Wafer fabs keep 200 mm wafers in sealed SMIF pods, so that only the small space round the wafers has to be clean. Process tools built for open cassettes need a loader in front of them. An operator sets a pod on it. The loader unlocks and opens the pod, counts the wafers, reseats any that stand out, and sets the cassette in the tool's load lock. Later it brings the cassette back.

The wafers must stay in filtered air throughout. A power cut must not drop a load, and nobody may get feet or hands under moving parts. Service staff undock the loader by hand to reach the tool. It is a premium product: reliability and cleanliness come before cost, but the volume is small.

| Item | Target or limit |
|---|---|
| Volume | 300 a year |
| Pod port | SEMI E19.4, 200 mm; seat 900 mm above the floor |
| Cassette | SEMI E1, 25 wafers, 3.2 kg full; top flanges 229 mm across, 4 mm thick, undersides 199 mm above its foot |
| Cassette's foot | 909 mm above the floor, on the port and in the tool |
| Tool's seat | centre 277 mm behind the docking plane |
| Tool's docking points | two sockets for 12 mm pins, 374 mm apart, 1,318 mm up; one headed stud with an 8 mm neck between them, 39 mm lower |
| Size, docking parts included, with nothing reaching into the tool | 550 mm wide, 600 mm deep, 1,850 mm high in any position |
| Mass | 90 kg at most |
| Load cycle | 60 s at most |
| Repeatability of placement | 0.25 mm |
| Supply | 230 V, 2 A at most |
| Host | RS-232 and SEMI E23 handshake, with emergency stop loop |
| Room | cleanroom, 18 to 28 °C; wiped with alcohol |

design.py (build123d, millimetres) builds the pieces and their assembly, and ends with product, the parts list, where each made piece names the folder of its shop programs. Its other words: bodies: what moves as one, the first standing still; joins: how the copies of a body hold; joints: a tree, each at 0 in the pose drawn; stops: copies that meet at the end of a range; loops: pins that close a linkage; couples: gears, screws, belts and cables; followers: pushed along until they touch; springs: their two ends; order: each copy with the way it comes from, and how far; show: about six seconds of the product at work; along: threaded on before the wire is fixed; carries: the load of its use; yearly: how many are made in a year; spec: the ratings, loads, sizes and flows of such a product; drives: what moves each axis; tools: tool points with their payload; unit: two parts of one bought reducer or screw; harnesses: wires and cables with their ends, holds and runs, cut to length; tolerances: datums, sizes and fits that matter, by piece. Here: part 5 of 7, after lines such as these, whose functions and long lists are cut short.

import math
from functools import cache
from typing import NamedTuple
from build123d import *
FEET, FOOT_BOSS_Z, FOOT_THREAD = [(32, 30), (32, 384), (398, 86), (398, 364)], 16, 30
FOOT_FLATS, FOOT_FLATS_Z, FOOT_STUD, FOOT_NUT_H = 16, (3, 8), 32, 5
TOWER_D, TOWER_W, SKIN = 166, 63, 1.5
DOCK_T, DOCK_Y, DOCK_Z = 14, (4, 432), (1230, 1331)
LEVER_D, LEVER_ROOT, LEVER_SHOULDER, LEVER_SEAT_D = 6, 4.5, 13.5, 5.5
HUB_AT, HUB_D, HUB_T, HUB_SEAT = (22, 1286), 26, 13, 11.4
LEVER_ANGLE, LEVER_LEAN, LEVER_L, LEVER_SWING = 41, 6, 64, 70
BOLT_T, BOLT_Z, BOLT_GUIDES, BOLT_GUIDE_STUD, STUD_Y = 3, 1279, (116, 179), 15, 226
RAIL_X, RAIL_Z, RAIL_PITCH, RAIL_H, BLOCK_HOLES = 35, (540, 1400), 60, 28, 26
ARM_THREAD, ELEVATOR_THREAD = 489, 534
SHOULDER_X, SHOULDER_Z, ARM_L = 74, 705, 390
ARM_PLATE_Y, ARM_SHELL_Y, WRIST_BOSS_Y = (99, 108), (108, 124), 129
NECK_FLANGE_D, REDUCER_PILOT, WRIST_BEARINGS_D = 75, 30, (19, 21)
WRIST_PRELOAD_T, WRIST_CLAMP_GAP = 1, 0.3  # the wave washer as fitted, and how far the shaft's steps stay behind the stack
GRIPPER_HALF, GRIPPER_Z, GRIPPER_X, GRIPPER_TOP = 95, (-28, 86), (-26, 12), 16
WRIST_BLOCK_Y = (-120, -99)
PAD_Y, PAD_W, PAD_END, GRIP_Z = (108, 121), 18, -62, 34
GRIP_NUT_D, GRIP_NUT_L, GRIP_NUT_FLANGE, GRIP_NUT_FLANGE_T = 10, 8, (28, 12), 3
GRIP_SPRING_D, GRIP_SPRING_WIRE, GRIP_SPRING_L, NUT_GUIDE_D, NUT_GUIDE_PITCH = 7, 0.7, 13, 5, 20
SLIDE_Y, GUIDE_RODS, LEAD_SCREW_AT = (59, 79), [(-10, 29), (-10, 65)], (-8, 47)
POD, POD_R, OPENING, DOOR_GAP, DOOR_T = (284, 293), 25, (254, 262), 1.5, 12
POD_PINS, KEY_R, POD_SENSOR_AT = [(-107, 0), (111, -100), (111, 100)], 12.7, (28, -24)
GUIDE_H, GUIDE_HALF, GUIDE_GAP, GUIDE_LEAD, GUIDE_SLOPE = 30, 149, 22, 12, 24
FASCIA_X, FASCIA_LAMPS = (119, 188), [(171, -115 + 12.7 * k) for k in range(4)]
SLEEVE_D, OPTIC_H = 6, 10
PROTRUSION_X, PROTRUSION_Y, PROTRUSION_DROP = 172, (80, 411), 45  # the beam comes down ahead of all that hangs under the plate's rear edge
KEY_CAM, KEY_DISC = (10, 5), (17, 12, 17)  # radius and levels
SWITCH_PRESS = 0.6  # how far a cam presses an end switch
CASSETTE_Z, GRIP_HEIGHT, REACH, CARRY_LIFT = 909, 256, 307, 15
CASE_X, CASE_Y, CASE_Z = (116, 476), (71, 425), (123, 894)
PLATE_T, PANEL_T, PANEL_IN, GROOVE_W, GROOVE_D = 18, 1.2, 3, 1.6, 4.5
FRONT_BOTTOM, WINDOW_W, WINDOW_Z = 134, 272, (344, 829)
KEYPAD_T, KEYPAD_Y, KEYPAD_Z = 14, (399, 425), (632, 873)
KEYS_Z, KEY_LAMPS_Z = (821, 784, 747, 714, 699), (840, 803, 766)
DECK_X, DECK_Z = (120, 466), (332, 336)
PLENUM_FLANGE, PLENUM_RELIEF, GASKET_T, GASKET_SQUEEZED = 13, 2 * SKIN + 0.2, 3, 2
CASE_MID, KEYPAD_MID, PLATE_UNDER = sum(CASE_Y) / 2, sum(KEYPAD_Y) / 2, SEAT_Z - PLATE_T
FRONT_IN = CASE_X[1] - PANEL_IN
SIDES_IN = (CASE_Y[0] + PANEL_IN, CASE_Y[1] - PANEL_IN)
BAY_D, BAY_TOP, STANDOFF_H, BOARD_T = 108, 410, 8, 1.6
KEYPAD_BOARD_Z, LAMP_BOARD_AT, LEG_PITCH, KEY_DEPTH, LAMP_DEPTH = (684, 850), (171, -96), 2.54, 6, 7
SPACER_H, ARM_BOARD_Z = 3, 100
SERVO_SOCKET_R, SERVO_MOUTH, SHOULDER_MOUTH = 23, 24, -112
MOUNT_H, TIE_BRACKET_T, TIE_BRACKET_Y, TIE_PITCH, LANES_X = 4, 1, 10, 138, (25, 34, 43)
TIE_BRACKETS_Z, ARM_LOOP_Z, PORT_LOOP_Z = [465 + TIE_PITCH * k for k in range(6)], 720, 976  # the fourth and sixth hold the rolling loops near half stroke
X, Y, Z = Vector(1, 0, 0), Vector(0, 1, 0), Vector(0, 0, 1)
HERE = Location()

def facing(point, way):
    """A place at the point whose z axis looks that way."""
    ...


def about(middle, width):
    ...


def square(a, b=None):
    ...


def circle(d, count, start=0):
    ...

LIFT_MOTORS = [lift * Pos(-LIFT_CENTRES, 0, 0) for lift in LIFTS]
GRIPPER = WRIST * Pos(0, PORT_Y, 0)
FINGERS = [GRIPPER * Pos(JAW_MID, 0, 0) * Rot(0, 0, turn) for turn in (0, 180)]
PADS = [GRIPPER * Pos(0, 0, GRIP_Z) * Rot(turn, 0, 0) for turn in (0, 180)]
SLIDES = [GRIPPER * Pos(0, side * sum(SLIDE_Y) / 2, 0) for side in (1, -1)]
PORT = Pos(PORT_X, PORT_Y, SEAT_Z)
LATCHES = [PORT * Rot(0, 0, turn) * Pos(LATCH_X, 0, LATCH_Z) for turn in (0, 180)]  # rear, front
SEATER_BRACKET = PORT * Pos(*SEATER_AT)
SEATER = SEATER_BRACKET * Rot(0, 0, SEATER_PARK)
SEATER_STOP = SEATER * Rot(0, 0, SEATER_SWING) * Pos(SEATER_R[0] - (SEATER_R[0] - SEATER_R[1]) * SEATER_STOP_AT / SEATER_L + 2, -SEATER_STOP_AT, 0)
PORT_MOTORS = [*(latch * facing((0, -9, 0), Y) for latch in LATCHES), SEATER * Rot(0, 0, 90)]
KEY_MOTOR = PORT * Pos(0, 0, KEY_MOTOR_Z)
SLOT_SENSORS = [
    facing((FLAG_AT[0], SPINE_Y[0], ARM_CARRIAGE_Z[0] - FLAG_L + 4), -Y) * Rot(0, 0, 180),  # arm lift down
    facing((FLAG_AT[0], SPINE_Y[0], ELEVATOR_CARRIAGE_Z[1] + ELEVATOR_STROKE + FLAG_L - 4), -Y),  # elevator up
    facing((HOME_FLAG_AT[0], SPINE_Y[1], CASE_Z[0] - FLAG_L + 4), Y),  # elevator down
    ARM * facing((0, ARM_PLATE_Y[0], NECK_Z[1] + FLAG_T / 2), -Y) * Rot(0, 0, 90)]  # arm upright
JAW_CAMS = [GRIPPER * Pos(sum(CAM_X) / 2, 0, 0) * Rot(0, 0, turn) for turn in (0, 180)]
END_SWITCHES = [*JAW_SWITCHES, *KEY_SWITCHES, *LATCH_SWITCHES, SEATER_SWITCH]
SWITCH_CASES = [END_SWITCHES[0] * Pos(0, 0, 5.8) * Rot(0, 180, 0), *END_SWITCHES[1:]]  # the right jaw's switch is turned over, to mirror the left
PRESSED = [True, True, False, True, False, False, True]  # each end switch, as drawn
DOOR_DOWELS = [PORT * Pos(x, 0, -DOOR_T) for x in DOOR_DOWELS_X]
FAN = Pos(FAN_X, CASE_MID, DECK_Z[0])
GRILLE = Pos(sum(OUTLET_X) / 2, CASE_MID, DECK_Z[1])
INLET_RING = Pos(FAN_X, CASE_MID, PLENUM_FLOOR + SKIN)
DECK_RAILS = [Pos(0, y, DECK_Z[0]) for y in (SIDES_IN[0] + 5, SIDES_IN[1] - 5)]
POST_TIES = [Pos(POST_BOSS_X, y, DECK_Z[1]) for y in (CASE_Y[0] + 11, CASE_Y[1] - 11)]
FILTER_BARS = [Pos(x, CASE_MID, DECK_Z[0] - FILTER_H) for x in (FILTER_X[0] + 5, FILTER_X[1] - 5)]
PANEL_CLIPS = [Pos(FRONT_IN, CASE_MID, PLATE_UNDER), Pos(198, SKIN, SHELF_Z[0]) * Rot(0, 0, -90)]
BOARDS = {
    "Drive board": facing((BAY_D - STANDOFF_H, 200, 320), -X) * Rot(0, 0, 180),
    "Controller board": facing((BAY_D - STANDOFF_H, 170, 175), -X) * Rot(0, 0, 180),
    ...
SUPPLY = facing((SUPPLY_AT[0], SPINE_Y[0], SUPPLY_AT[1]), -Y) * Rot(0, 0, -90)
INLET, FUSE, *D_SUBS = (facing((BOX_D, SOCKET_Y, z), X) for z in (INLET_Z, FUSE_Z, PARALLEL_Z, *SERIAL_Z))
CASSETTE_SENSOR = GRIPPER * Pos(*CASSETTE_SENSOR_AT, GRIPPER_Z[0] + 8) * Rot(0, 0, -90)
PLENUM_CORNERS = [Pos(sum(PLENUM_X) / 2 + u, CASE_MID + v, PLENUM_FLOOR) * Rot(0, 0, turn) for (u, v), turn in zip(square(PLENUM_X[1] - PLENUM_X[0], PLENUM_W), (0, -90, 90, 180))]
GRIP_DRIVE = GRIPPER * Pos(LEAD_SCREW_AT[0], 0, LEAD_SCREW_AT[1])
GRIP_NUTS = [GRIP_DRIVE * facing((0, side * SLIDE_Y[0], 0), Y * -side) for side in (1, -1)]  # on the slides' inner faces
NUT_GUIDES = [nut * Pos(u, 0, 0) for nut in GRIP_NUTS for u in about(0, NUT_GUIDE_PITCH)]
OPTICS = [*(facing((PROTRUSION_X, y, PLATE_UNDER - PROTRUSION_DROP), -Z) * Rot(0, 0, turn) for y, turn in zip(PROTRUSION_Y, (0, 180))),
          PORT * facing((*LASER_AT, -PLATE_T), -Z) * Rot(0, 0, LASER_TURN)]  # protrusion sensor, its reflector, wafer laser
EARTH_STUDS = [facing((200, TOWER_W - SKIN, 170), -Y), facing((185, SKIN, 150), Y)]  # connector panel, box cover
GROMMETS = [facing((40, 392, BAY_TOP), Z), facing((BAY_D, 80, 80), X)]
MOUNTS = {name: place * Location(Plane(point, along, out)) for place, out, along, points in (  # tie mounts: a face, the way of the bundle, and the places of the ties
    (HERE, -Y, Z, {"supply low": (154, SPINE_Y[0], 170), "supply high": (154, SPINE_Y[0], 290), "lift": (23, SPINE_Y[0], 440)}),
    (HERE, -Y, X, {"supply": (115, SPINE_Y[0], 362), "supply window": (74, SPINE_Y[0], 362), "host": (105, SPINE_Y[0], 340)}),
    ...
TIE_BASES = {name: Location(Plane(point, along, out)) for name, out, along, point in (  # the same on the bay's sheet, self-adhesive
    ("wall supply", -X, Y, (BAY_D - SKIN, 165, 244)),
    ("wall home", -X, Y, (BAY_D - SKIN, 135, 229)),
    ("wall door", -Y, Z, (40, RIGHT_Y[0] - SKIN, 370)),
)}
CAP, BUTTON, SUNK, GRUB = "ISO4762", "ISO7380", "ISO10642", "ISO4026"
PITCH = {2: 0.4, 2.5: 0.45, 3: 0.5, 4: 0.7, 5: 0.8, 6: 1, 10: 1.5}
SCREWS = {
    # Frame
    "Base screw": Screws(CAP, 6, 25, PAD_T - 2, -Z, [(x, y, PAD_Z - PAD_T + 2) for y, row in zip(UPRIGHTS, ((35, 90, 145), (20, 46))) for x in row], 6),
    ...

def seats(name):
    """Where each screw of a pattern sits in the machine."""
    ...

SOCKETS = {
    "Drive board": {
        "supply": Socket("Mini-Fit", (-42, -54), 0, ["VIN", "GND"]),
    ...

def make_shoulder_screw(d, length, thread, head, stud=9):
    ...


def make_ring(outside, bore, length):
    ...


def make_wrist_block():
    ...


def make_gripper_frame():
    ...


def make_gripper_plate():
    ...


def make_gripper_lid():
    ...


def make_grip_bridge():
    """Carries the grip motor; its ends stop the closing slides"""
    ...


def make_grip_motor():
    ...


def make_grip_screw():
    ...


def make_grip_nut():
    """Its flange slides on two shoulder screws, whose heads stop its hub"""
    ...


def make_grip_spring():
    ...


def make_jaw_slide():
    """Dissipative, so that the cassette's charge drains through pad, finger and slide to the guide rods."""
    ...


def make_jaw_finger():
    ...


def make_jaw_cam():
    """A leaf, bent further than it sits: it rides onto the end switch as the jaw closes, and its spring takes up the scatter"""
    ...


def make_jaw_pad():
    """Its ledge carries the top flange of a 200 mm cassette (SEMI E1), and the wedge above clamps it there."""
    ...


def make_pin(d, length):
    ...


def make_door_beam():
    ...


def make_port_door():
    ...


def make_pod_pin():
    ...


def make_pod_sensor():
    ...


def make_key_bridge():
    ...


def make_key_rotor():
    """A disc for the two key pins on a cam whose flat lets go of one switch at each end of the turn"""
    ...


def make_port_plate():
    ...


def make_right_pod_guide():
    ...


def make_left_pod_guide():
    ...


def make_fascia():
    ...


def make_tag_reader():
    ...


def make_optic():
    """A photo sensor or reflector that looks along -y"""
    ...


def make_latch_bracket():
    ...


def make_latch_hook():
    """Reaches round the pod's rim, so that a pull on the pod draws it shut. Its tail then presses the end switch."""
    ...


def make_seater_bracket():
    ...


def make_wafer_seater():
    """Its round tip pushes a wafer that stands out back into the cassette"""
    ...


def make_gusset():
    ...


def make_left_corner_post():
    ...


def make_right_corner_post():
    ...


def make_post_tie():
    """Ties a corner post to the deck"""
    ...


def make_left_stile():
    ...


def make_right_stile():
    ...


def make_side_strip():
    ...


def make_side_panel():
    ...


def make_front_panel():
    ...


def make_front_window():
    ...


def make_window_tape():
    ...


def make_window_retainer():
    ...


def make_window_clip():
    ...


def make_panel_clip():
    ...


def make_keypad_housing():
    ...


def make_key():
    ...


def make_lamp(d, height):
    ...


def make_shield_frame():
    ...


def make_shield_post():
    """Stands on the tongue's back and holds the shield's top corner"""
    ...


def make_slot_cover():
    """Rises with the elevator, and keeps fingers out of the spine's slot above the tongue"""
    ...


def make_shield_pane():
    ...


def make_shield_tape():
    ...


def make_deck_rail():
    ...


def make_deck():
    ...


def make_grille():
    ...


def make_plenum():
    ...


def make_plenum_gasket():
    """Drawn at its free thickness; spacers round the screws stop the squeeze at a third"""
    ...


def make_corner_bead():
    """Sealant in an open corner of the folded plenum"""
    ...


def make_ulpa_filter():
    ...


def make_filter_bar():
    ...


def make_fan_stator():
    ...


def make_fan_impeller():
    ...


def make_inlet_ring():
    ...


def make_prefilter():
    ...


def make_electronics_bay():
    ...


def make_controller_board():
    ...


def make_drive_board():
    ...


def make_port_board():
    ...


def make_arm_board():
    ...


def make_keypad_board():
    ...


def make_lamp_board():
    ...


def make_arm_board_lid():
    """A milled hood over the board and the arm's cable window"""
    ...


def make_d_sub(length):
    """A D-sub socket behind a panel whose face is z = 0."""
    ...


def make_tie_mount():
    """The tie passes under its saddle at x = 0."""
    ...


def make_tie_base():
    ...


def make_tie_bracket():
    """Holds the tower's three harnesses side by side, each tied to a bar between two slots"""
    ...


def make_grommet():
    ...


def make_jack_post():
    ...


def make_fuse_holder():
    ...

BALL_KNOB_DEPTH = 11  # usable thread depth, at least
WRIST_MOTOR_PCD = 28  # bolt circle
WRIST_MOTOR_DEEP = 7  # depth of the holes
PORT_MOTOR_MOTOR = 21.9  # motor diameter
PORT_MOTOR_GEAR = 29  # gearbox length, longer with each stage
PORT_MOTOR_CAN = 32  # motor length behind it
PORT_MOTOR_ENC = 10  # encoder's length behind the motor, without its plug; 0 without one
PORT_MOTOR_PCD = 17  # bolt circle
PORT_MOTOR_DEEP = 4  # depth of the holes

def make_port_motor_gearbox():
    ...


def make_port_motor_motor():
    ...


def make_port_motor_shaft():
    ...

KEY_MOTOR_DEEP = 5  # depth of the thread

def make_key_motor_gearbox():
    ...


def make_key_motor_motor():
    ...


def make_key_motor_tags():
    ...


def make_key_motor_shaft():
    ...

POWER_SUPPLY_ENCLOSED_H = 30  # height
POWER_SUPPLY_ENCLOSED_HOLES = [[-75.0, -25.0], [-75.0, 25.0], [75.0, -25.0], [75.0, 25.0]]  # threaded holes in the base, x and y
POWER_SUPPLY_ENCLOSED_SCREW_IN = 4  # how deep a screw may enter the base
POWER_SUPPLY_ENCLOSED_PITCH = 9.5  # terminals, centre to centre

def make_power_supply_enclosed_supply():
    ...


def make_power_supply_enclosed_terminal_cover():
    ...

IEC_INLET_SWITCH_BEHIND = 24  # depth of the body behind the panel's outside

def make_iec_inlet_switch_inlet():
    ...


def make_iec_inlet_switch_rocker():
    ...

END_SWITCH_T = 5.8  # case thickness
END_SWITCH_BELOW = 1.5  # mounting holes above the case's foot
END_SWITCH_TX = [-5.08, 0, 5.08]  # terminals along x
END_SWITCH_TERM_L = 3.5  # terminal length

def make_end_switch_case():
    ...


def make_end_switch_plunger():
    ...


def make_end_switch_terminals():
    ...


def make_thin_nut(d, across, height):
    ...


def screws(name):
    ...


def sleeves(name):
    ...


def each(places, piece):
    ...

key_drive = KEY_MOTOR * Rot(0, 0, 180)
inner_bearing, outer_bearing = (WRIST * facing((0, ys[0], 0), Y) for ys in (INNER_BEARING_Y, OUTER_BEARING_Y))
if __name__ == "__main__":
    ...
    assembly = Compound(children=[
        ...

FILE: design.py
        outer_bearing * make_ring(WRIST_BEARINGS_D[1], 15, 5),  # Wrist front bearing outer ring-1
        outer_bearing * make_ring(14.9, 12, 5),  # Wrist front bearing inner ring-1
        inner_bearing * Pos(0, 0, -WRIST_PRELOAD_T) * make_ring(18.8, 15.5, WRIST_PRELOAD_T),  # Wrist wave washer-1
        inner_bearing * Pos(0, 0, -1) * make_ring(12, 4.3, 1),  # Wrist washer-1
        GRIPPER * make_wrist_block(),  # Wrist block-1
        *each([GRIPPER * facing((u, WRIST_BLOCK_Y[1], v), Y) for u, _, v in SCREWS["Wrist block screw"].seats], make_ring(8, 4.3, 4)),  # Wrist spacer
        GRIPPER * make_gripper_frame(),  # Gripper frame-1
        GRIPPER * make_gripper_plate(),  # Gripper plate-1
        GRIPPER * make_gripper_lid(),  # Gripper lid-1
        CASSETTE_SENSOR * make_optic(),  # Cassette sensor-1
        GRIPPER * make_grip_bridge(),  # Grip bridge-1
        GRIP_DRIVE * make_grip_motor(),  # Grip motor-1
        GRIP_DRIVE * make_grip_screw(),  # Grip lead screw-1
        *each(GRIP_NUTS, make_grip_nut()),  # Grip nut
        *each(NUT_GUIDES, make_shoulder_screw(NUT_GUIDE_D, GRIP_NUT_FLANGE_T + GRIP_SPRING_L, 4, 10)),  # Nut guide
        *each([guide * Pos(0, 0, GRIP_NUT_FLANGE_T) for guide in NUT_GUIDES], make_grip_spring()),  # Grip spring
        *each([GRIPPER * facing((x, -GRIPPER_HALF, z), Y) for x, z in GUIDE_RODS], make_pin(6, 2 * GRIPPER_HALF)),  # Guide rod
        *each(SLIDES, make_jaw_slide()),  # Jaw slide
        *each(FINGERS, make_jaw_finger()),  # Jaw finger
        *each(PADS, make_jaw_pad()),  # Jaw pad
        *each(JAW_CAMS, make_jaw_cam()),  # Jaw cam
        *each(SWITCH_CASES, make_end_switch_case()),  # End switch
        *each(END_SWITCHES, make_end_switch_terminals()),  # End switch terminals
        *each([switch * Pos(0, -SWITCH_PRESS * pressed, 0) for switch, pressed in zip(SWITCH_CASES, PRESSED)], make_end_switch_plunger()),  # End switch plunger
        HERE * make_door_beam(),  # Door beam-1
        *each([dowel * Pos(0, 0, -9) for dowel in DOOR_DOWELS], make_pin(4, 16)),  # Door dowel
        PORT * make_port_door(),  # Port door-1
        *each([PORT * Pos(*spot) for spot in POD_PINS], make_pod_pin()),  # Pod pin
        PORT * Pos(*POD_SENSOR_AT) * make_pod_sensor(),  # Pod sensor-1
        PORT * Pos(*POD_SENSOR_AT, -DOOR_T - 4) * make_thin_nut(8, 13, 4),  # Sensor nut-1
        KEY_MOTOR * make_key_bridge(),  # Key bridge-1
        key_drive * make_key_motor_gearbox(),  # Key motor-1
        key_drive * make_key_motor_motor(),  # Key motor can-1
        key_drive * make_key_motor_tags(),  # Key motor tags-1
        KEY_MOTOR * Rot(0, 0, 90) * make_key_motor_shaft(),  # Key motor shaft-1
        KEY_MOTOR * make_key_rotor(),  # Key rotor-1
        *each([KEY_MOTOR * Pos(*spot, KEY_DISC[1]) for spot in circle(2 * KEY_R, 2)], make_pin(4, 18)),  # Key pin
        HERE * make_port_plate(),  # Port plate-1
        PORT * make_left_pod_guide(),  # Left pod guide-1
        PORT * make_right_pod_guide(),  # Right pod guide-1
        PORT * make_fascia(),  # Fascia-1
        *sleeves("Fascia screw"),  # Fascia sleeve
        *sleeves("Fascia front screw"),  # Fascia front sleeve
        *each([PORT * Pos(*spot, GUIDE_H - LAMP_DEPTH) for spot in FASCIA_LAMPS[:3]], make_lamp(5, 8.6)),  # Status lamp
        PORT * Pos(*FASCIA_LAMPS[3], GUIDE_H - LAMP_DEPTH) * make_lamp(5, 8.6),  # Fault lamp-1
        PORT * make_tag_reader(),  # Tag reader-1
        OPTICS[0] * make_optic(),  # Protrusion sensor-1
        OPTICS[1] * make_optic(),  # Reflector-1
        *each([seat * Pos(0, 0, -OPTIC_H - PROTRUSION_DROP) for seat in seats("Protrusion screw")], make_ring(SLEEVE_D, 3.2, PROTRUSION_DROP)),  # Optic spacer
        OPTICS[2] * make_optic(),  # Wafer laser-1
        *each(LATCHES, make_latch_bracket()),  # Latch bracket
        *each(LATCHES, make_latch_hook()),  # Latch hook
        SEATER_BRACKET * make_seater_bracket(),  # Seater bracket-1
        SEATER_STOP * make_pin(4, 12),  # Seater stop-1
        SEATER * make_wafer_seater(),  # Wafer seater-1
        *each(PORT_MOTORS, make_port_motor_gearbox()),  # Port motor
        *each(PORT_MOTORS, make_port_motor_motor()),  # Port motor can
        *each(PORT_MOTORS, make_port_motor_shaft()),  # Port motor shaft
        HERE * make_gusset(),  # Gusset-1
        HERE * make_left_corner_post(),  # Left corner post-1
        HERE * make_right_corner_post(),  # Right corner post-1
        *each(POST_TIES, make_post_tie()),  # Post tie
        HERE * make_left_stile(),  # Left stile-1
        HERE * make_right_stile(),  # Right stile-1
        HERE * make_side_strip(),  # Side strip-1
        *each([Pos(0, y, 0) for y in (SIDES_IN[0] - PANEL_T, SIDES_IN[1])], make_side_panel()),  # Side panel
        HERE * make_front_panel(),  # Front panel-1
        HERE * make_front_window(),  # Front window-1
        HERE * make_window_tape(),  # Window tape-1
        *each([Pos(FRONT_IN, y, 582) * Rot(turn, 0, 0) for y, turn in zip(about(CASE_MID, WINDOW_W), (0, 180))], make_window_retainer()),  # Window retainer
        HERE * make_window_clip(),  # Window clip-1
        *each(PANEL_CLIPS, make_panel_clip()),  # Panel clip
        HERE * make_keypad_housing(),  # Keypad housing-1
        *each([facing((CASE_X[1] + KEYPAD_T, KEYPAD_MID, z), X) for z in KEYS_Z], make_key()),  # Push button
        *each([facing((CASE_X[1] + KEYPAD_T - 4, KEYPAD_MID, z), X) for z in KEY_LAMPS_Z], make_lamp(3, 5.16)),  # Keypad lamp
        HERE * make_shield_frame(),  # Shield frame-1
        HERE * make_shield_post(),  # Shield post-1
        HERE * make_slot_cover(),  # Slot cover-1
        HERE * make_shield_pane(),  # Shield pane-1
        HERE * make_shield_tape(),  # Shield tape-1
        *each(DECK_RAILS, make_deck_rail()),  # Deck rail
        HERE * make_deck(),  # Deck-1
        GRILLE * make_grille(),  # Grille-1
        HERE * make_plenum(),  # Plenum-1
        HERE * make_plenum_gasket(),  # Plenum gasket-1
        *each([seat * Pos(0, 0, -SKIN - GASKET_SQUEEZED) for seat in seats("Plenum screw")], make_ring(SLEEVE_D, 3.2, GASKET_SQUEEZED)),  # Gasket spacer
        *each(PLENUM_CORNERS, make_corner_bead()),  # Corner bead
        Pos(0, CASE_MID, DECK_Z[0]) * make_ulpa_filter(),  # ULPA filter-1
        *each(FILTER_BARS, make_filter_bar()),  # Filter bar
        FAN * make_fan_stator(),  # Fan stator-1
        FAN * make_fan_impeller(),  # Fan impeller-1
        INLET_RING * make_inlet_ring(),  # Inlet ring-1
        INLET_RING * make_prefilter(),  # Prefilter-1
        HERE * make_electronics_bay(),  # Electronics bay-1
        *each([seat * Pos(0, 0, -BOARD_T - STANDOFF_H) for seat in seats("Drive board screw") + seats("Controller board screw")], make_ring(4.2, 3, STANDOFF_H)),  # Board standoff
        *each([seat * Pos(0, 0, -SCREWS[name].grip) for name in ("Port board screw", "Arm board screw") for seat in seats(name)], make_ring(6, 3.2, SPACER_H)),  # Board spacer
        BOARDS["Controller board"] * make_controller_board(),  # Controller board-1
        BOARDS["Drive board"] * make_drive_board(),  # Drive board-1
        BOARDS["Port board"] * make_port_board(),  # Port board-1
        BOARDS["Arm board"] * make_arm_board(),  # Arm board-1
        BOARDS["Arm board"] * make_arm_board_lid(),  # Arm board lid-1
        BOARDS["Keypad board"] * make_keypad_board(),  # Keypad board-1
        BOARDS["Lamp board"] * make_lamp_board(),  # Lamp board-1
        *each(MOUNTS.values(), make_tie_mount()),  # Tie mount
        *each(TIE_BASES.values(), make_tie_base()),  # Tie base
        *each(SCREWS["Tie bracket screw"].at, make_tie_bracket()),  # Tie bracket
        *each(GROMMETS, make_grommet()),  # Grommet
        *each([seat * Pos(0, 0, -0.5) for seat in seats("Earth screw")] + EARTH_STUDS, make_ring(8, 4.3, 0.5)),  # Earth washer
        *each(EARTH_STUDS, make_pin(4, 10)),  # Earth stud
        *each([stud * Pos(0, 0, 0.5) for stud in EARTH_STUDS], make_thin_nut(4, 7, 2.2)),  # Earth nut
        SUPPLY * make_power_supply_enclosed_supply(),  # Power supply-1
        SUPPLY * make_power_supply_enclosed_terminal_cover(),  # Terminal cover-1
        D_SUBS[0] * make_d_sub(39),  # Parallel socket-1
        *each(D_SUBS[1:], make_d_sub(17)),  # Serial socket
        *each([socket * Pos(0, v, 0) for socket, apart in zip(D_SUBS, (47, 25, 25, 25)) for v in about(0, apart)], make_jack_post()),  # Jack post
        FUSE * make_fuse_holder(),  # Fuse holder-1
        INLET * make_iec_inlet_switch_inlet(),  # Mains inlet-1
        INLET * make_iec_inlet_switch_rocker(),  # Mains rocker-1
        *screws("Base screw"),  # Base screw
        *screws("Post screw"),  # Post screw
        *screws("Sill screw"),  # Sill screw
        *screws("Header screw"),  # Header screw
        *screws("Top bar screw"),  # Top bar screw
        *screws("Cap screw"),  # Cap screw
        *screws("Dock bar screw"),  # Dock bar screw
        *screws("Dock pin screw"),  # Dock pin screw
        *screws("Keeper screw"),  # Keeper screw
        *screws("Dock sensor screw"),  # Dock sensor screw
        *screws("Rail screw"),  # Rail screw
        *screws("Shelf screw"),  # Shelf screw
        *screws("Drive plate screw"),  # Drive plate screw
        *screws("Steady screw"),  # Steady screw
        *screws("Arm carriage screw"),  # Arm carriage screw
        *screws("Elevator carriage screw"),  # Elevator carriage screw
        *screws("Ball nut screw"),  # Ball nut screw
        *screws("Support screw"),  # Support screw
        *screws("Support block screw"),  # Support block screw
        *screws("Lift motor screw"),  # Lift motor screw
        *screws("Screw pulley set screw"),  # Screw pulley set screw
        *screws("Motor pulley set screw"),  # Motor pulley set screw
        *screws("Stop screw"),  # Stop screw
        *screws("Tongue screw"),  # Tongue screw
        *screws("Gusset screw"),  # Gusset screw
        *screws("Gusset foot screw"),  # Gusset foot screw
        *screws("Slot sensor screw"),  # Slot sensor screw
        *screws("Trough screw"),  # Trough screw
        *screws("Flag screw"),  # Flag screw
        *screws("Shoulder flag screw"),  # Shoulder flag screw
        *screws("Neck screw"),  # Neck screw
        *screws("Shoulder motor screw"),  # Shoulder motor screw
        *screws("Reducer screw"),  # Reducer screw
        *screws("Arm hub screw"),  # Arm hub screw
        *screws("Arm shell screw"),  # Arm shell screw
        *screws("Wrist motor screw"),  # Wrist motor screw
        *screws("Wrist sensor screw"),  # Wrist sensor screw
        *screws("Idler screw"),  # Idler screw
        *screws("Wrist shaft screw"),  # Wrist shaft screw
        *screws("Wrist cross screw"),  # Wrist cross screw
        *screws("Wrist block screw"),  # Wrist block screw
        *screws("Gripper plate screw"),  # Gripper plate screw
        *screws("Gripper lid screw"),  # Gripper lid screw
        *screws("Grip bridge screw"),  # Grip bridge screw
        *screws("Grip motor screw"),  # Grip motor screw
        *screws("Finger screw"),  # Finger screw
        *screws("Pad screw"),  # Pad screw
        *screws("Rod set screw"),  # Rod set screw
        *screws("Jaw cam screw"),  # Jaw cam screw
        *screws("Cassette sensor screw"),  # Cassette sensor screw
        *screws("Switch screw"),  # Switch screw
        *screws("Rotor set screw"),  # Rotor set screw
        *screws("Port set screw"),  # Port set screw
        *screws("Beam screw"),  # Beam screw
        *screws("Port door screw"),  # Port door screw
        *screws("Key motor screw"),  # Key motor screw
        *screws("Key bridge screw"),  # Key bridge screw
        *screws("Latch bracket screw"),  # Latch bracket screw
        *screws("Seater bracket screw"),  # Seater bracket screw
        *screws("Port motor screw"),  # Port motor screw
        *screws("Pod guide screw"),  # Pod guide screw
        *screws("Fascia screw"),  # Fascia screw
        *screws("Fascia front screw"),  # Fascia front screw
        *screws("Reader screw"),  # Reader screw
        *screws("Optic screw"),  # Optic screw
        *screws("Protrusion screw"),  # Protrusion screw
        *screws("Enclosure post screw"),  # Enclosure post screw
        *screws("Corner post screw"),  # Corner post screw
        *screws("Post tie screw"),  # Post tie screw
        *screws("Post tie foot screw"),  # Post tie foot screw
        *screws("Left panel screw"),  # Left panel screw
        *screws("Right panel screw"),  # Right panel screw
        *screws("Front panel screw"),  # Front panel screw
        *screws("Panel clip screw"),  # Panel clip screw
        *screws("Window clip screw"),  # Window clip screw
        *screws("Deck rail screw"),  # Deck rail screw
        *screws("Deck screw"),  # Deck screw
        *screws("Fan screw"),  # Fan screw
        *screws("Inlet ring screw"),  # Inlet ring screw
        *screws("Filter screw"),  # Filter screw
        *screws("Plenum screw"),  # Plenum screw
        *screws("Grille screw"),  # Grille screw
        *screws("Side strip screw"),  # Side strip screw
        *screws("Keypad screw"),  # Keypad screw
        *screws("Shield screw"),  # Shield screw
        *screws("Shield post screw"),  # Shield post screw
        *screws("Shield tail screw"),  # Shield tail screw
        *screws("Shield top screw"),  # Shield top screw
        *screws("Post foot screw"),  # Post foot screw
        *screws("Slot cover screw"),  # Slot cover screw
        *screws("Tower cover screw"),  # Tower cover screw
        *screws("Box cover screw"),  # Box cover screw
        *screws("Handle screw"),  # Handle screw
        *screws("Connector panel screw"),  # Connector panel screw
        *screws("Bay door screw"),  # Bay door screw
        *screws("Rear panel screw"),  # Rear panel screw
        *screws("Bay left screw"),  # Bay left screw
        *screws("Bay right screw"),  # Bay right screw
        *screws("Apron left screw"),  # Apron left screw
        *screws("Apron right screw"),  # Apron right screw
        *screws("Drive board screw"),  # Drive board screw
        *screws("Controller board screw"),  # Controller board screw
        *screws("Port board screw"),  # Port board screw
        *screws("Arm board screw"),  # Arm board screw
        *screws("Arm lid screw"),  # Arm lid screw
        *screws("Mount screw"),  # Mount screw
        *screws("Tie bracket screw"),  # Tie bracket screw
        *screws("Earth screw"),  # Earth screw
        *screws("Supply screw"),  # Supply screw
        *screws("Guard bracket screw"),  # Guard bracket screw
        *screws("Guard left screw"),  # Guard left screw
        *screws("Guard right screw"),  # Guard right screw
    ])


# ---------------------------------------------------------------- product
BLACK, GREY, BRIGHT = (("aluminium 6061-T6", finish) for finish in ("black anodised", "grey anodised", "anodised aluminium"))
BLACK_PROFILE, PROFILE = ("aluminium 6063-T6", "black anodised"), ("aluminium 6063-T6", "anodised aluminium")
BLACK_SHEET, SHEET = ("aluminium 5052-H32", "black anodised"), ("aluminium 5052-H32", "anodised aluminium")
STAINLESS, FREE_CUTTING = ("stainless steel 304", "stainless steel"), ("stainless steel 303", "stainless steel")
ACETAL, PEEK = ("acetal (POM)", "black plastic"), ("PEEK ESD", "black plastic")
MADE = {
    ("aluminium A356", "black paint"): ["Base"],
    BLACK: ["Rear post", "Right post", "Sill", "Header", "Top bar", "Tower cap", "Dock bar", "Lever hub", "Shelf", "Drive plate", "Support block", "Screw steady", "Arm carriage", "Elevator carriage", "Tongue",
            "Door beam", "Port door", "Key bridge", "Port plate", "Latch bracket", "Seater bracket", "Gusset"],
    GREY: ["Gripper frame", "Gripper plate"],
    BRIGHT: ["Spine", "Shoulder neck", "Arm plate", "Arm shell", "Arm board lid", "Idler roller", "Wrist block", "Grip bridge", "Panel clip", "Deck rail", "Filter bar", "Shield post"],
    BLACK_PROFILE: ["Left corner post", "Right corner post", "Left stile", "Right stile"],
    PROFILE: ["Window retainer", "Window clip"],
    BLACK_SHEET: ["Side strip", "Shield frame", "Deck", "Electronics bay", "Apron", "Rear panel", "Bay door"],
    SHEET: ["Guard bracket", "Gripper lid", "Plenum", "Slot cover"],
    STAINLESS: ["Dock bolt", "Tower cover", "Handle", "Box cover", "Connector panel", "Lift flag", "Shoulder flag", "Jaw finger", "Jaw cam", "Side panel", "Front panel", "Grille",
                "Tie bracket", "Loop trough", "Bolt keeper", "Box floor", "Post tie", "Grip spring"],
    FREE_CUTTING: ["Dock pin", "Dock rest", "Dock lever", "Handle ferrule", "Wrist shaft", "Idler pin", "Pod pin", "Key rotor", "Latch hook"],
    ACETAL: ["Left pod guide", "Right pod guide", "Fascia", "Keypad housing"],
    PEEK: ["Jaw slide", "Jaw pad", "Wafer seater"],
    ("polycarbonate", "clear"): ["Fixed pane", "Shield pane"],  # sheet with a static dissipative coat
    ("polycarbonate", "clear #625e8c"): ["Guard"],
    ("polycarbonate", "clear #2a2a2c"): ["Front window"],
    ("foam", "black rubber"): ["Plenum gasket"],  # closed cells
    ("FR4", "green plastic"): list(BOARDS),
}


def thread(d, start, way, length, male=False, pitch=None):
    return {"male": male, "d": d, "pitch": pitch or PITCH[d], "from": list(start), "to": list(Vector(start) + way * length)}


def taps(d, spots, depth, z=0, way=-Z):
    return [thread(d, (u, v, z), way, depth) for u, v in spots]


def bought(name, material, finish, grams, threads=()):
    return {"bought": name, "material": material, "finish": finish, "grams": grams, **({"threads": list(threads)} if threads else {})}


RAIL = "profile rail 15, standard, 860 long, with four sealed carriages and grease nipples, 11.4 kN"
ARM_SCREW, ELEVATOR_SCREW = (f"ball screw and nut 12 x 4, thread {length} long, 8.8 kN" for length in (ARM_THREAD, ELEVATOR_THREAD))
SUPPORT = "fixed screw support FK10, flange 52, pilot 34"
LIFT_MOTOR = "DC servo motor 40 flange, 24 V, 60 W, 0.19 N m, 3000 rpm, with encoder and 0.3 N m brake"
SHOULDER_MOTOR = "DC servo gear motor 40, 24 V, 60 W, angle head 2 to 1, 0.36 N m, 1500 rpm, with encoder and 0.3 N m brake"
REDUCER = "strain wave reducer, flat unit 20, 100 to 1, 28 N m, with crossed roller bearing"
WRIST_MOTOR = "planetary gear motor 36 mm, 24 V, 264 to 1, 20 rpm, 3 N m, with encoder and 0.03 N m power-off brake on the motor"
GRIP_MOTOR = "lead screw stepper motor NEMA 11, 28 x 32, 0.06 N m, double-ended Tr5 x 1 right and left hand, with two nuts"
KEY_DRIVE = "worm gear motor 12 V 6 rpm, 1.5 N m, 46 x 32, shaft 6 mm"
PORT_MOTOR = "planetary gear motor 22 mm, 12 V, 10 rpm, 0.25 N m, encoder"
FAN_UNIT = "centrifugal fan 175, backward curved, external rotor motor, 24 V, 30 W, 3000 rpm"
END_SWITCH = "subminiature microswitch 12.8 x 6.5 x 5.8, 1 A 125 V, PCB"
JOURNAL_THREAD = thread(10, (0, 0, -7), Z, 10, male=True, pitch=1)
SUPPLY_UNIT = "enclosed power supply 24 V 200 W, 8.8 A, 215 x 115 x 30"
THREAD_LOCKED = ("Arm hub screw", "Idler screw", "Wrist shaft screw", "Grille screw", "Side strip screw", "Screw pulley set screw", "Motor pulley set screw")  # too short to keep their preload by stretch
FOAM_TAPE = "double-sided acrylic foam tape, 1 thick, cut from the roll"
INLET_UNIT = "IEC appliance inlet with switch and fuse, C14, 10 A, snap-in, 1.5 mm"

pieces = {name: {"folder": name.lower().replace(" ", "_"), "material": material, "finish": finish} for (material, finish), names in MADE.items() for name in names}
pieces["Dock lever"]["threads"] = [thread(LEVER_D, (0, 0, LEVER_L), -Z, BALL_KNOB_DEPTH, male=True)]
pieces["Port door"]["threads"] = [thread(8, (*POD_SENSOR_AT, 0), -Z, DOOR_T, pitch=0.75)]
pieces["Base"]["threads"] = taps(10, FEET, FOOT_THREAD, FOOT_BOSS_Z, Z)
pieces["Jaw slide"]["threads"] = [thread(4, (x, (SLIDE_Y[0] - SLIDE_Y[1]) / 2, LEAD_SCREW_AT[1]), Y, SLIDE_Y[1] - SLIDE_Y[0]) for x in about(LEAD_SCREW_AT[0], NUT_GUIDE_PITCH)]
pieces["Dock bar"]["threads"] = [thread(d, (0, *spot), -X, DOCK_T) for d, spot in ((6, HUB_AT), *[(5, (y, BOLT_Z)) for y in BOLT_GUIDES])]
pieces |= {name: {"bought": f"{row.kind} M{row.d}x{row.length}" + ", thread lock" * (name in THREAD_LOCKED), "finish": "stainless steel"} for name, row in SCREWS.items()}

pieces |= {
    "Levelling foot": bought("levelling foot M10 x 32, pad 32, spanner flats 16", "stainless steel", "stainless steel", 47, [thread(10, (0, 0, FOOT_FLATS_Z[1]), Z, FOOT_STUD, male=True)]),
    "Foot lock nut": {"bought": "ISO4035 M10", "finish": "stainless steel"},
    **{name: {"bought": "ISO2338 5x16"} for name in ("Spine dowel", "Tongue dowel", "Gusset dowel")},
    "Support dowel": {"bought": "ISO2338 4x16"},
    "Seater stop": {"bought": "ISO2338 4x12"},
    "Rail dowel": {"bought": "ISO2338 4x10"},
    "Door dowel": {"bought": "ISO2338 4x16"},
    "Crank pin": {"bought": "ISO2338 4x10"},
    **{name: bought("flat inductive sensor 18 x 10 x 6, 2.5 mm, NPN 24 V, with lead", "PBT", "dark grey plastic", 3, taps(3, [(0, -6), (0, 6)], 6, way=Z)) for name in ("Dock sensor", "Wrist sensor")},
    "Protrusion sensor": bought("retro-reflective photo sensor 24 x 10 x 10, 0.5 m, NPN 24 V, with lead", "PBT", "black plastic", 5),
    "Reflector": bought("prism reflector 24 x 10 x 10", "acrylic", "red plastic", 2.5),
    "Wafer laser": bought("reflective laser sensor 24 x 10 x 10, 670 nm, under 1 mW, NPN 24 V, with lead", "PBT", "black plastic", 6),
    "Cassette sensor": bought("convergent reflective photo sensor 24 x 10 x 10, 40 mm, NPN 24 V, with lead", "PBT", "black plastic", 5),
    "Slot sensor": bought("slot photo sensor, 6 mm gap, 9 deep, 13.4 x 12 x 12, NPN 5 to 24 V, with lead", "PBT", "black plastic", 2),
    "End switch": bought(END_SWITCH, "pbt", "black plastic", 0.45),
    "End switch terminals": bought(END_SWITCH, "brass", "silver-plated", 0.066),
    "End switch plunger": bought(END_SWITCH, "pbt", "red plastic", 0.01),
    "Ball knob": bought("ball knob DIN 319 C25, M6, black", "phenolic plastic", "polished black plastic", 10.8, taps(6, [(0, 0)], BALL_KNOB_DEPTH, way=Z)),
    "Lever pivot": bought("shoulder screw 8 x 12, M6, stainless", "stainless steel", "stainless steel", 11, [thread(6, (0, 0, 0), -Z, 9, male=True)]),
    "Lever wave washer": {"bought": "DIN137 M8"},
    "Bolt guide": bought(f"shoulder screw 6 x 3.2, M5 x {BOLT_GUIDE_STUD}, stainless", "stainless steel", "stainless steel", 6, [thread(5, (0, 0, 0), -Z, BOLT_GUIDE_STUD, male=True)]),
    "Guide nut": {"bought": "ISO4035 M5", "finish": "stainless steel"},
    "Clinch nut": {"bought": "CLINCH M4"},
    "Lift rail": bought(RAIL, "bearing steel", "ground steel", 1250),
    "Rail block": bought(RAIL, "bearing steel", "ground steel", 180, taps(4, square(BLOCK_HOLES), 5, RAIL_H)),
    "Bumper": bought("polyurethane bumper ring 24 x 16 x 5, with spigot", "rubber PU", "black rubber", 2),
    "Stop buffer": bought("polyurethane stop buffer 16 x 18, on a steel bush", "rubber PU", "black rubber", 3),
    "Stop bush": bought("polyurethane stop buffer 16 x 18, on a steel bush", "steel", "steel", 4),
    "Steady bearing outer ring": {"bought": "BEARING 608"},
    "Steady bearing inner ring": {"bought": "BEARING 608"},
    "Steady spring": bought("crest-to-crest wave spring 21.6 x 18, 16 free, 40 N at 10", "stainless spring steel 301", "stainless steel", 1.2),
    "Arm ball screw": bought(ARM_SCREW, "bearing steel", "bright steel", 430, [JOURNAL_THREAD]),
    "Arm ball nut": bought(ARM_SCREW, "bearing steel", "grey steel", 137),
    "Elevator ball screw": bought(ELEVATOR_SCREW, "bearing steel", "bright steel", 470, [JOURNAL_THREAD]),
    "Elevator ball nut": bought(ELEVATOR_SCREW, "bearing steel", "grey steel", 137),
    "Screw support": bought(SUPPORT, "steel C45", "blackened steel", 118),
    "Support sleeve": bought(SUPPORT, "bearing steel", "ground steel", 23),
    "Lock nut": bought("square bearing lock nut M10 x 1, 16 x 5", "steel", "blackened steel", 6.5, [thread(10, (0, 0, 0), Z, 5, pitch=1)]),
    "Lift motor": bought(LIFT_MOTOR, "steel and aluminium", "black paint", 560, taps(3, square(31), 6, way=Z)),
    "Lift motor shaft": bought(LIFT_MOTOR, "steel", "steel", 6),
    "Motor pulley": bought("timing pulley HTD 3M, 16 teeth, 9 mm belt, D bore 5", "aluminium 6061", "aluminium", 8, [thread(3, (2, 0, 3.75), X, 4.5)]),
    "Screw pulley": bought("timing pulley HTD 3M, 30 teeth, 9 mm belt, D bore 8", "aluminium 6061", "aluminium", 24, [thread(3, (3, 0, 3.75), X, 7)]),
    "Lift belt": bought("timing belt round-tooth 3 mm pitch, 9 wide, endless, 225 long, 75 teeth", "rubber", "black rubber", 4.4) | {"flexible": True},
    "Shoulder motor": bought(SHOULDER_MOTOR, "steel and aluminium", "black paint", 760),
    "Shoulder motor shaft": bought(SHOULDER_MOTOR, "steel", "steel", 22),
    "Reducer housing": bought(REDUCER, "alloy steel", "grey steel", 460),
    "Reducer output": bought(REDUCER, "bearing steel", "bright steel", 160, [thread(5, (u, ARM_PLATE_Y[0], v), -Y, 9.5) for u, v in circle(34, 6)]),
    "Wave generator": bought(REDUCER, "alloy steel", "bright steel", 35),
    "Arm dowel": {"bought": "ISO2338 3x10"},
    "Wrist motor": bought(WRIST_MOTOR, "steel and zinc", "steel", 210, taps(3, circle(WRIST_MOTOR_PCD, 4, 45), WRIST_MOTOR_DEEP)),
    "Wrist motor can": bought(WRIST_MOTOR, "zinc steel", "grey zinc steel", 215),
    "Wrist motor shaft": bought(WRIST_MOTOR, "steel C45", "steel", 11),
    "Wrist drive pulley": bought("timing pulley T5, 24 teeth, 10 mm belt, two flanges, index hole, D bore 8", "aluminium 6061", "aluminium", 28),
    "Wrist pulley": bought("timing pulley T5, 24 teeth, 10 mm belt, two flanges, index hole, D bore 12", "aluminium 6061", "aluminium", 27),
    "Wrist belt": bought("timing belt T5, 10 wide, endless, 900 long, 180 teeth", "rubber PU", "grey rubber", 20) | {"flexible": True},
    "Wrist back bearing outer ring": {"bought": "BEARING 6800"},
    "Wrist back bearing inner ring": {"bought": "BEARING 6800"},
    "Wrist front bearing outer ring": {"bought": "BEARING 6801"},
    "Wrist front bearing inner ring": {"bought": "BEARING 6801"},
    "Idler bearing outer ring": {"bought": "BEARING 686"},
    "Idler bearing inner ring": {"bought": "BEARING 686"},
    "Idler washer": {"bought": "ISO7089 M3", "finish": "stainless steel"},
    "Wrist wave washer": bought("bearing preload wave washer 18.8 x 15.5, 1.6 free, 30 N at 1", "stainless spring steel 301", "stainless steel", 0.15),
    "Wrist washer": bought("large washer ISO 7093 M4", "stainless steel", "stainless steel", 0.8),
    "Wrist spacer": bought("spacer sleeve 8 x 4.3 x 4", "stainless steel", "stainless steel", 1),
    "Grip motor": bought(GRIP_MOTOR, "steel and aluminium", "black paint", 95, [thread(2.5, (u, 16, v), -Y, 4) for u, v in square(23)]),
    "Grip lead screw": bought(GRIP_MOTOR, "stainless steel", "stainless steel", 45),
    "Grip nut": bought(GRIP_MOTOR, "bronze", "bronze", 17),
    "Nut guide": bought("shoulder screw 5 x 16, M4, stainless", "stainless steel", "stainless steel", 6, [thread(4, (0, 0, 0), -Z, 9, male=True)]),
    "Guide rod": bought("hardened ground shaft 6 h6 x 190, stainless", "stainless steel", "ground steel", 42),
    "Pod sensor": bought("plunger switch M8 x 0.75, 24 V", "stainless steel", "stainless steel", 9, [thread(8, (0, 0, 0), -Z, 20, male=True, pitch=0.75)]),
    "Sensor nut": {"bought": "ISO4035 M8x0.75"},
    "Key motor": bought(KEY_DRIVE, "zinc alloy", "zinc alloy", 95, taps(3, [(-x, y) for x, y, _ in SCREWS["Key motor screw"].seats], KEY_MOTOR_DEEP)),
    "Key motor can": bought(KEY_DRIVE, "nickel steel", "nickel", 52),
    "Key motor tags": bought(KEY_DRIVE, "brass", "brass", 0.22),
    "Key motor shaft": bought(KEY_DRIVE, "steel", "steel", 8.6),
    "Key pin": {"bought": "ISO2338 4x18"},
    "Status lamp": {"bought": "LED 5", "finish": "green plastic"},
    "Fault lamp": {"bought": "LED 5", "finish": "orange plastic"},
    "Keypad lamp": {"bought": "LED 3", "finish": "yellow plastic"},
    "Tag reader": bought("infrared pod tag reader 68 x 32, 24 V, RS-232", "ABS", "dark grey plastic", 35, taps(3, [seat[:2] for seat in SCREWS["Reader screw"].seats], 6, GUIDE_H, Z)),
    "Port motor": bought(PORT_MOTOR, "steel and zinc", "steel", 44, taps(2.5, circle(PORT_MOTOR_PCD, 4, 45), PORT_MOTOR_DEEP)),
    "Port motor can": bought(PORT_MOTOR, "zinc steel", "grey zinc steel", 53),
    "Port motor shaft": bought(PORT_MOTOR, "steel C45", "steel", 2),
    "Push button": bought("miniature panel push button 8 mm, push-in, momentary, 24 V", "PA6", "dark grey plastic", 2),
    "ULPA filter": bought("ULPA filter U15, 270 x 139 x 50, aluminium frame with gasket", "aluminium and glass fibre", "white plastic", 550),
    "Fan stator": bought(FAN_UNIT, "steel and copper", "black paint", 420, taps(4, circle(58, 4, 45), 6)),
    "Fan impeller": bought(FAN_UNIT, "PA6-GF30", "black plastic", 280),
    "Prefilter": bought("fan filter 172, washable G3 mat in a frame", "ABS and polyester fleece", "black plastic", 60),
    "Inlet ring": bought("fan inlet ring 175, with four M3 inserts", "PA6-GF30", "black plastic", 70, taps(3, circle(158, 4, 45), 4, way=Z)),
    **{f"{name} sleeve": bought(f"spacer sleeve 6 x 4.3 x {SCREWS[name + ' screw'].grip}", "stainless steel", "stainless steel", 3) for name in ("Fascia", "Fascia front")},
    "Optic spacer": bought(f"spacer sleeve 6 x 3.2 x {PROTRUSION_DROP}", "stainless steel", "stainless steel", 7),
    "Gasket spacer": bought("spacer sleeve 6 x 3.2 x 2", "stainless steel", "stainless steel", 0.3),
    "Corner bead": bought("bead of neutral-cure cleanroom sealant", "silicone", "white rubber", 0.9),
    "Window tape": bought(FOAM_TAPE, "foam", "black rubber", 6),
    "Shield tape": bought(FOAM_TAPE, "foam", "black rubber", 10),
    "Board standoff": {"bought": "STANDOFF M3x8"},
    "Board spacer": bought("spacer sleeve 6 x 3.2 x 3", "brass", "nickel", 0.5),
    "Tie mount": bought("screw-down cable tie mount 16 x 8 x 4, M3", "PA6", "black plastic", 0.5),
    "Tie base": bought("self-adhesive cable tie base 12.5 x 12.5 x 4, acrylic adhesive", "PA6", "white plastic", 0.4),
    "Grommet": bought("rubber grommet for a 16 mm hole, 16 x 12, 1.5 mm panel", "rubber", "black rubber", 1) | {"flexible": True},
    "Earth washer": bought("serrated lock washer DIN 6798 A4.3", "stainless steel", "stainless steel", 0.15),
    "Earth stud": bought("weld stud M4 x 10", "stainless steel", "stainless steel", 1, [thread(4, (0, 0, 0), Z, 10, male=True)]),
    "Earth nut": {"bought": "ISO4035 M4", "finish": "stainless steel"},
    "Power supply": bought(SUPPLY_UNIT, "aluminium", "aluminium", 660, taps(4, POWER_SUPPLY_ENCLOSED_HOLES, POWER_SUPPLY_ENCLOSED_SCREW_IN, way=Z)),
    "Terminal cover": bought(SUPPLY_UNIT, "pc", "clear", 2.6),
    "Parallel socket": bought("D-sub 25 panel socket", "steel and PBT", "steel", 16, taps(3, [(0, v) for v in about(0, 47)], 4, -SKIN)),
    "Serial socket": bought("D-sub 9 panel socket", "steel and PBT", "steel", 8, taps(3, [(0, v) for v in about(0, 25)], 4, -SKIN)),
    "Jack post": bought("D-sub jack post M3 x 5", "brass", "nickel", 0.9, [thread(3, (0, 0, 0), -Z, 5, male=True)]),
    "Fuse holder": bought("snap-in panel fuse holder 5 x 20, with fuse T 6.3 A", "PA6", "black plastic", 9),
    "Mains inlet": bought(INLET_UNIT, "pa6", "black plastic", 27),
    "Mains rocker": bought(INLET_UNIT, "pc", "black plastic", 1.5),
}


def copies(name, *numbers):
    """Those copies of a piece; with no numbers, all screws of a pattern, or the only copy."""
    return [f"{name}-{k}" for k in numbers or range(1, len(seats(name)) + 1 if name in SCREWS else 2)]


def every(*names):
    return [copy for name in names for copy in copies(name)]


def share(name, k):
    """The screws of a pattern's k-th place."""
    count = len(SCREWS[name].seats)
    return copies(name)[(k - 1) * count:k * count]


def put(what, way=None, travel=60, **words):
    """A step of the assembly: a copy, a piece's only copy, a @group or a list, and the way it comes from."""
    names = what if isinstance(what, list) else [what] if what[0] == "@" or what[-1].isdigit() else copies(what)
    return {"put": names, **({"from": list(way), "travel": travel} if way else {}), **words}


def screw_in(name, k=None):
    """The step that drives a pattern's screws, or those of its k-th place."""
    row = SCREWS[name]
    way = seats(name)[((k or 1) - 1) * len(row.seats)].z_axis.direction
    return put(share(name, k) if k else copies(name), Vector(*(round(v, 4) for v in way)), row.length - row.grip + 2 if row.kind == GRUB else row.length + row.sink + 1)


def group(name, *steps):
    return {"group": name, "steps": list(steps)}


def bearing(name, k=1):
    return [f"{name} outer ring-{k}", f"{name} inner ring-{k}"]


def motor(name, k=1):
    return [f"{name}-{k}", f"{name} shaft-{k}"]


def gear_motor(name, k=1):
    return [*motor(name, k), f"{name} can-{k}"]


def end_switch(k):
    return [f"End switch-{k}", f"End switch terminals-{k}"]


def with_screws(name, screw, k):
    """The k-th copy of a piece, and the screws that hold it."""
    return [f"{name}-{k}", *share(screw, k)]


def mounts(*names):
    """The tie mounts whose names begin with these words, each with its screw."""
    return [copy for k, name in enumerate(MOUNTS, 1) if name.startswith(names) for copy in with_screws("Tie mount", "Mount screw", k)]


def mount_steps(*names):
    return [step for k, (name, place) in enumerate(MOUNTS.items(), 1) if name.startswith(names) for step in (put(f"Tie mount-{k}", place.z_axis.direction, 6), screw_in("Mount screw", k))]


def stud_steps(k):
    return [put(copy, EARTH_STUDS[k - 1].z_axis.direction, 15) for copy in (f"Earth stud-{k}", f"Earth washer-{k + 4}", f"Earth nut-{k}")]


def switch_steps(k):
    return [put([*end_switch(k), f"End switch plunger-{k}"], Vector(*map(round, END_SWITCHES[k - 1].z_axis.direction)), 30), screw_in("Switch screw", k)]


def fixed_to(place, x, y, z):
    return [round(v, 2) for v in (place * Pos(x, y, z)).position]


def joint(name, kind, on, moves, at, axis, span=None, **words):
    return {"name": name, "type": kind, "on": on, "moves": moves, "at": list(at.position), "axis": list(axis), **({"range": list(span)} if span else {}), **words}


def drawing(datums, *features, general="ISO 2768-mK"):
    return {"general": general, "datums": [list(point) for point in datums], "features": list(features)}


def fit(point, d, position, size="H7"):
    """A bore or journal by a point on its axis, with the diameter of its zone of position."""
    return {"at": list(point), "d": d, "size": size, "position": position, "ra": 0.8}


def support_steps(k, up):
    """The fixed bearing of lift k goes onto its screw, in its block."""
    return [put(f"Support block-{k}", -up, 100), put([f"Screw support-{k}", f"Support sleeve-{k}"], -up), screw_in("Support screw", k), put(f"Lock nut-{k}", -up, 25)]


def block_steps(k):
    return [put(copies("Support dowel", 2 * k - 1, 2 * k), Y, 20), screw_in("Support block screw", k)]


def lift_drive_steps(k, up):
    """Motor, pulleys and belt of lift k, whose screw runs from its plate along up."""
    return [put(motor("Lift motor", k), path=[list(up * 26), [0, -70, 0]]), screw_in("Lift motor screw", k),
            put(f"Motor pulley-{k}", -up, 25), screw_in("Motor pulley set screw", k), put(f"Screw pulley-{k}", -up, 25), screw_in("Screw pulley set screw", k),
            put(f"Lift belt-{k}", in_place="wound")]


def latch_steps(k, way):
    """Hook k goes up through its bracket; the gear motor's shaft, looking along way, enters both."""
    return group(f"port drive {k}", put(f"Latch bracket-{k}"), put(f"Latch hook-{k}", -Z, 70), put(gear_motor("Port motor", k), -way, 20), screw_in("Port motor screw", k),
                 screw_in("Port set screw", k), *switch_steps(4 + k))


def jaw_steps(k, out):
    """Jaw k is built aside with its sprung nut; out is the way in which it opens."""
    return group(f"jaw {k}", put(f"Jaw slide-{k}"), put(f"Grip nut-{k}", -out, 15), put(copies("Grip spring", 2 * k - 1, 2 * k), -out, 15), put(copies("Nut guide", 2 * k - 1, 2 * k), -out, 30),
                 put(f"Jaw finger-{k}", -Z, 40), screw_in("Finger screw", k), put(f"Jaw cam-{k}", -Z, 40), screw_in("Jaw cam screw", k))


def carrying(x, raised):
    """Joint values that hold the jaws level over a cassette whose middle is at x."""
    angle = math.degrees(math.asin((x + GRIP_Z - SHOULDER_X) / ARM_L))
    lift = CASSETTE_Z + GRIP_HEIGHT + raised - SHOULDER_Z - ARM_L * math.cos(math.radians(angle))
    return {"arm lift": round(lift, 1), "shoulder": round(angle, 1), "wrist": round(-90 - angle, 1)}


# ---------------------------------------------------------------- wiring
# The drive board feeds the controller, port and arm boards, which talk by CAN. Only the gripper's cable shows.
#
# Supply       Source                                              Rating         Harness
# mains        inlet with fuse and two-pole switch                 230 V, 1 A     Mains link, Mains
# earth        inlet to frame; supply, panel and cover bonded                     Earth, Supply earth, Panel bond, Cover bond
# VIN          power supply, through the panel fuse of T 6.3 A     24 V, 6.3 A    Supply
# +24V         VIN through a fuse: logic and fan                   24 V, 2.5 A    Controller link, Port bus, Arm trunk
# VS           VIN through the interlock relay: the three servos   24 V, 4.5 A    on the drive board
# VM           VS through a fuse: brakes and all other motors      24 V, 2.5 A    Port bus, Arm trunk
# +24S         +24V through a fuse on each board: sensors, loop    24 V, 0.25 A   with each sensor, and Host; 0.5 A on the port board
# +12V         converters from VM: gate drivers and small motors   12 V, 1 A      on the drive and port boards
# +5V, +3V3    converters from +24V: encoders and processors       1 A each       on the boards
# 0 V is earthed at the drive board; the enclosure and the arm drain their static charge to it through 1 Mohm each.
#
# Unit                                            Drive or input                                 Harness
# arm lift servo, brake, encoder; lower sensor    drive board: bridge, 3.3 A; LIFT_DOWN          Arm lift
# elevator servo, brake, encoder; upper sensor    drive board: bridge, 3.3 A; PORT_UP            Head
# dock sensor                                     drive board: DOCKED                            Head
# elevator's lower sensor                         drive board: PORT_DOWN                         Home sensor
# shoulder servo, brake, encoder                  drive board: bridge, 3.3 A                     Arm trunk
# door key motor, its two switches; pod sensor    drive board: chopper, 0.45 A; inputs           Door
# wrist motor, brake, encoder                     arm board: chopper, 1 A; brake switch          Wrist motor
# upright sensor, wrist sensor                    arm board: UPRIGHT, WRIST_HOME                 Arm sensors
# grip stepper, jaw switches, cassette sensor     arm board: two choppers, 0.7 A; inputs         Gripper
# rear latch, seater; encoders, switches          port board: choppers, 0.45 A; inputs           Port rear
# protrusion sensor, wafer laser                  port board: BEAM, WAFER                        Port rear
# front latch likewise; reader, keys, lamps       port board: chopper, 0.45 A; RS-232; inputs    Port front
# fan                                             port board: 24 V, 1.3 A, PWM and tacho         Fan
# the host's stop and interlock loop              relay on the drive board: cuts VS and VM       Host, Controller link
# the host's handshake and serial lines           controller board: optocouplers, RS-232         Host
def plug(board, title, **words):
    return {"board": f"{board} board-1", "ref": f"J{list(SOCKETS[f'{board} board']).index(title) + 1}", **words}


def end(copy, by, place, at, out, row=None, pins=None, **words):
    """A wire end on a bought unit, in the unit's own frame."""
    ways = {key: fixed_to(Location((0, 0, 0), place.orientation), *way) for key, way in (("out", out), ("row", row)) if way}
    return {"on": copy, "by": by, "at": fixed_to(place, *at), **ways, **({"pins": {f"{pin}": fixed_to(place, *spot) for pin, spot in pins.items()}} if pins else {}), **words}


def slot_lead(k, **words):
    return end(f"Slot sensor-{k}", "lead", SLOT_SENSORS[k - 1], (0, 3, 2.5), Y, X, **words)


def switch_tags(k, out=-Y):
    return end(f"End switch terminals-{k}", "solder", END_SWITCHES[k - 1], (END_SWITCH_TX[0] / 2, -END_SWITCH_BELOW - END_SWITCH_TERM_L + 0.5, END_SWITCH_T / 2), out, X, pitch=END_SWITCH_TX[2])


def motor_plug(k):
    return end(f"Port motor can-{k}", "JST PH 6", PORT_MOTORS[k - 1], (0, -0.2 * PORT_MOTOR_MOTOR, -PORT_MOTOR_GEAR - PORT_MOTOR_CAN - PORT_MOTOR_ENC - 4.5), -Z, X)


def lift_plug(k):
    return end(f"Lift motor-{k}", "Micro-Fit 2x5", LIFT_MOTORS[k - 1], (-SERVO_SOCKET_R, 0, SERVO_MOUTH), Z, Y)


def terminals(**screws):
    """Forks under the supply's screws, which count from L, N and earth through three minus to three plus."""
    pins = {name: (99, POWER_SUPPLY_ENCLOSED_PITCH * k - 59.25, POWER_SUPPLY_ENCLOSED_H - 13) for name, k in screws.items()}
    return end("Power supply-1", "fork", SUPPLY, [sum(values) / len(pins) for values in zip(*pins.values())], X, Z, pins)


def inlet_tabs(middle, **pins):
    """Tabs behind the mains inlet, about the middle of its socket or of its switch."""
    spots = {name: (x, middle + y, -IEC_INLET_SWITCH_BEHIND - 2) for name, (x, y) in pins.items()}
    return end("Mains inlet-1", "spade 4.8", INLET, (0, *next(iter(spots.values()))[1:]), -Z, X, spots)


def earth_ring(k, out):
    return end(f"Earth screw-{k}", "ring M4", seats("Earth screw")[k - 1], (0, 0, -0.5), out, Z)


def cups(k, count, numbers):
    """Solder cups of a D-sub socket with so many pins (IEC 60807)."""
    half = (count + 1) // 2
    pins = {pin: (1.42 if pin > half else -1.42, 2.77 * ((pin - half + 0.5 if pin > half else pin) - (half + 1) / 2), -12) for pin in numbers}
    return end(f"Serial socket-{k}" if k else "Parallel socket-1", "solder", D_SUBS[k], (0, 0, -12), -Z, Y, pins)


def ties(d, *names, **words):
    """Holds of a bundle d across, on tie mounts and tie bases."""
    return {name: {"tie": f"{piece}-{k}", "at": fixed_to(place, 0, 0, MOUNT_H + d / 2), "along": [round(v) for v in place.x_axis.direction], **words}
            for piece, places in (("Tie mount", MOUNTS), ("Tie base", TIE_BASES)) for k, (name, place) in enumerate(places.items(), 1) if name in names}


def lane(k, d, count):
    """Holds of a bundle on the lowest tie brackets, and the taut run along them."""
    holds = {f"bracket {n}": {"tie": f"Tie bracket-{n}", "at": [LANES_X[k], TIE_BRACKET_Y - d / 2, z], "along": list(Z)} for n, z in enumerate(TIE_BRACKETS_Z[:count], 1)}
    return holds, [item for name in holds for item in (TIE_PITCH + 0.2, name)][1:]
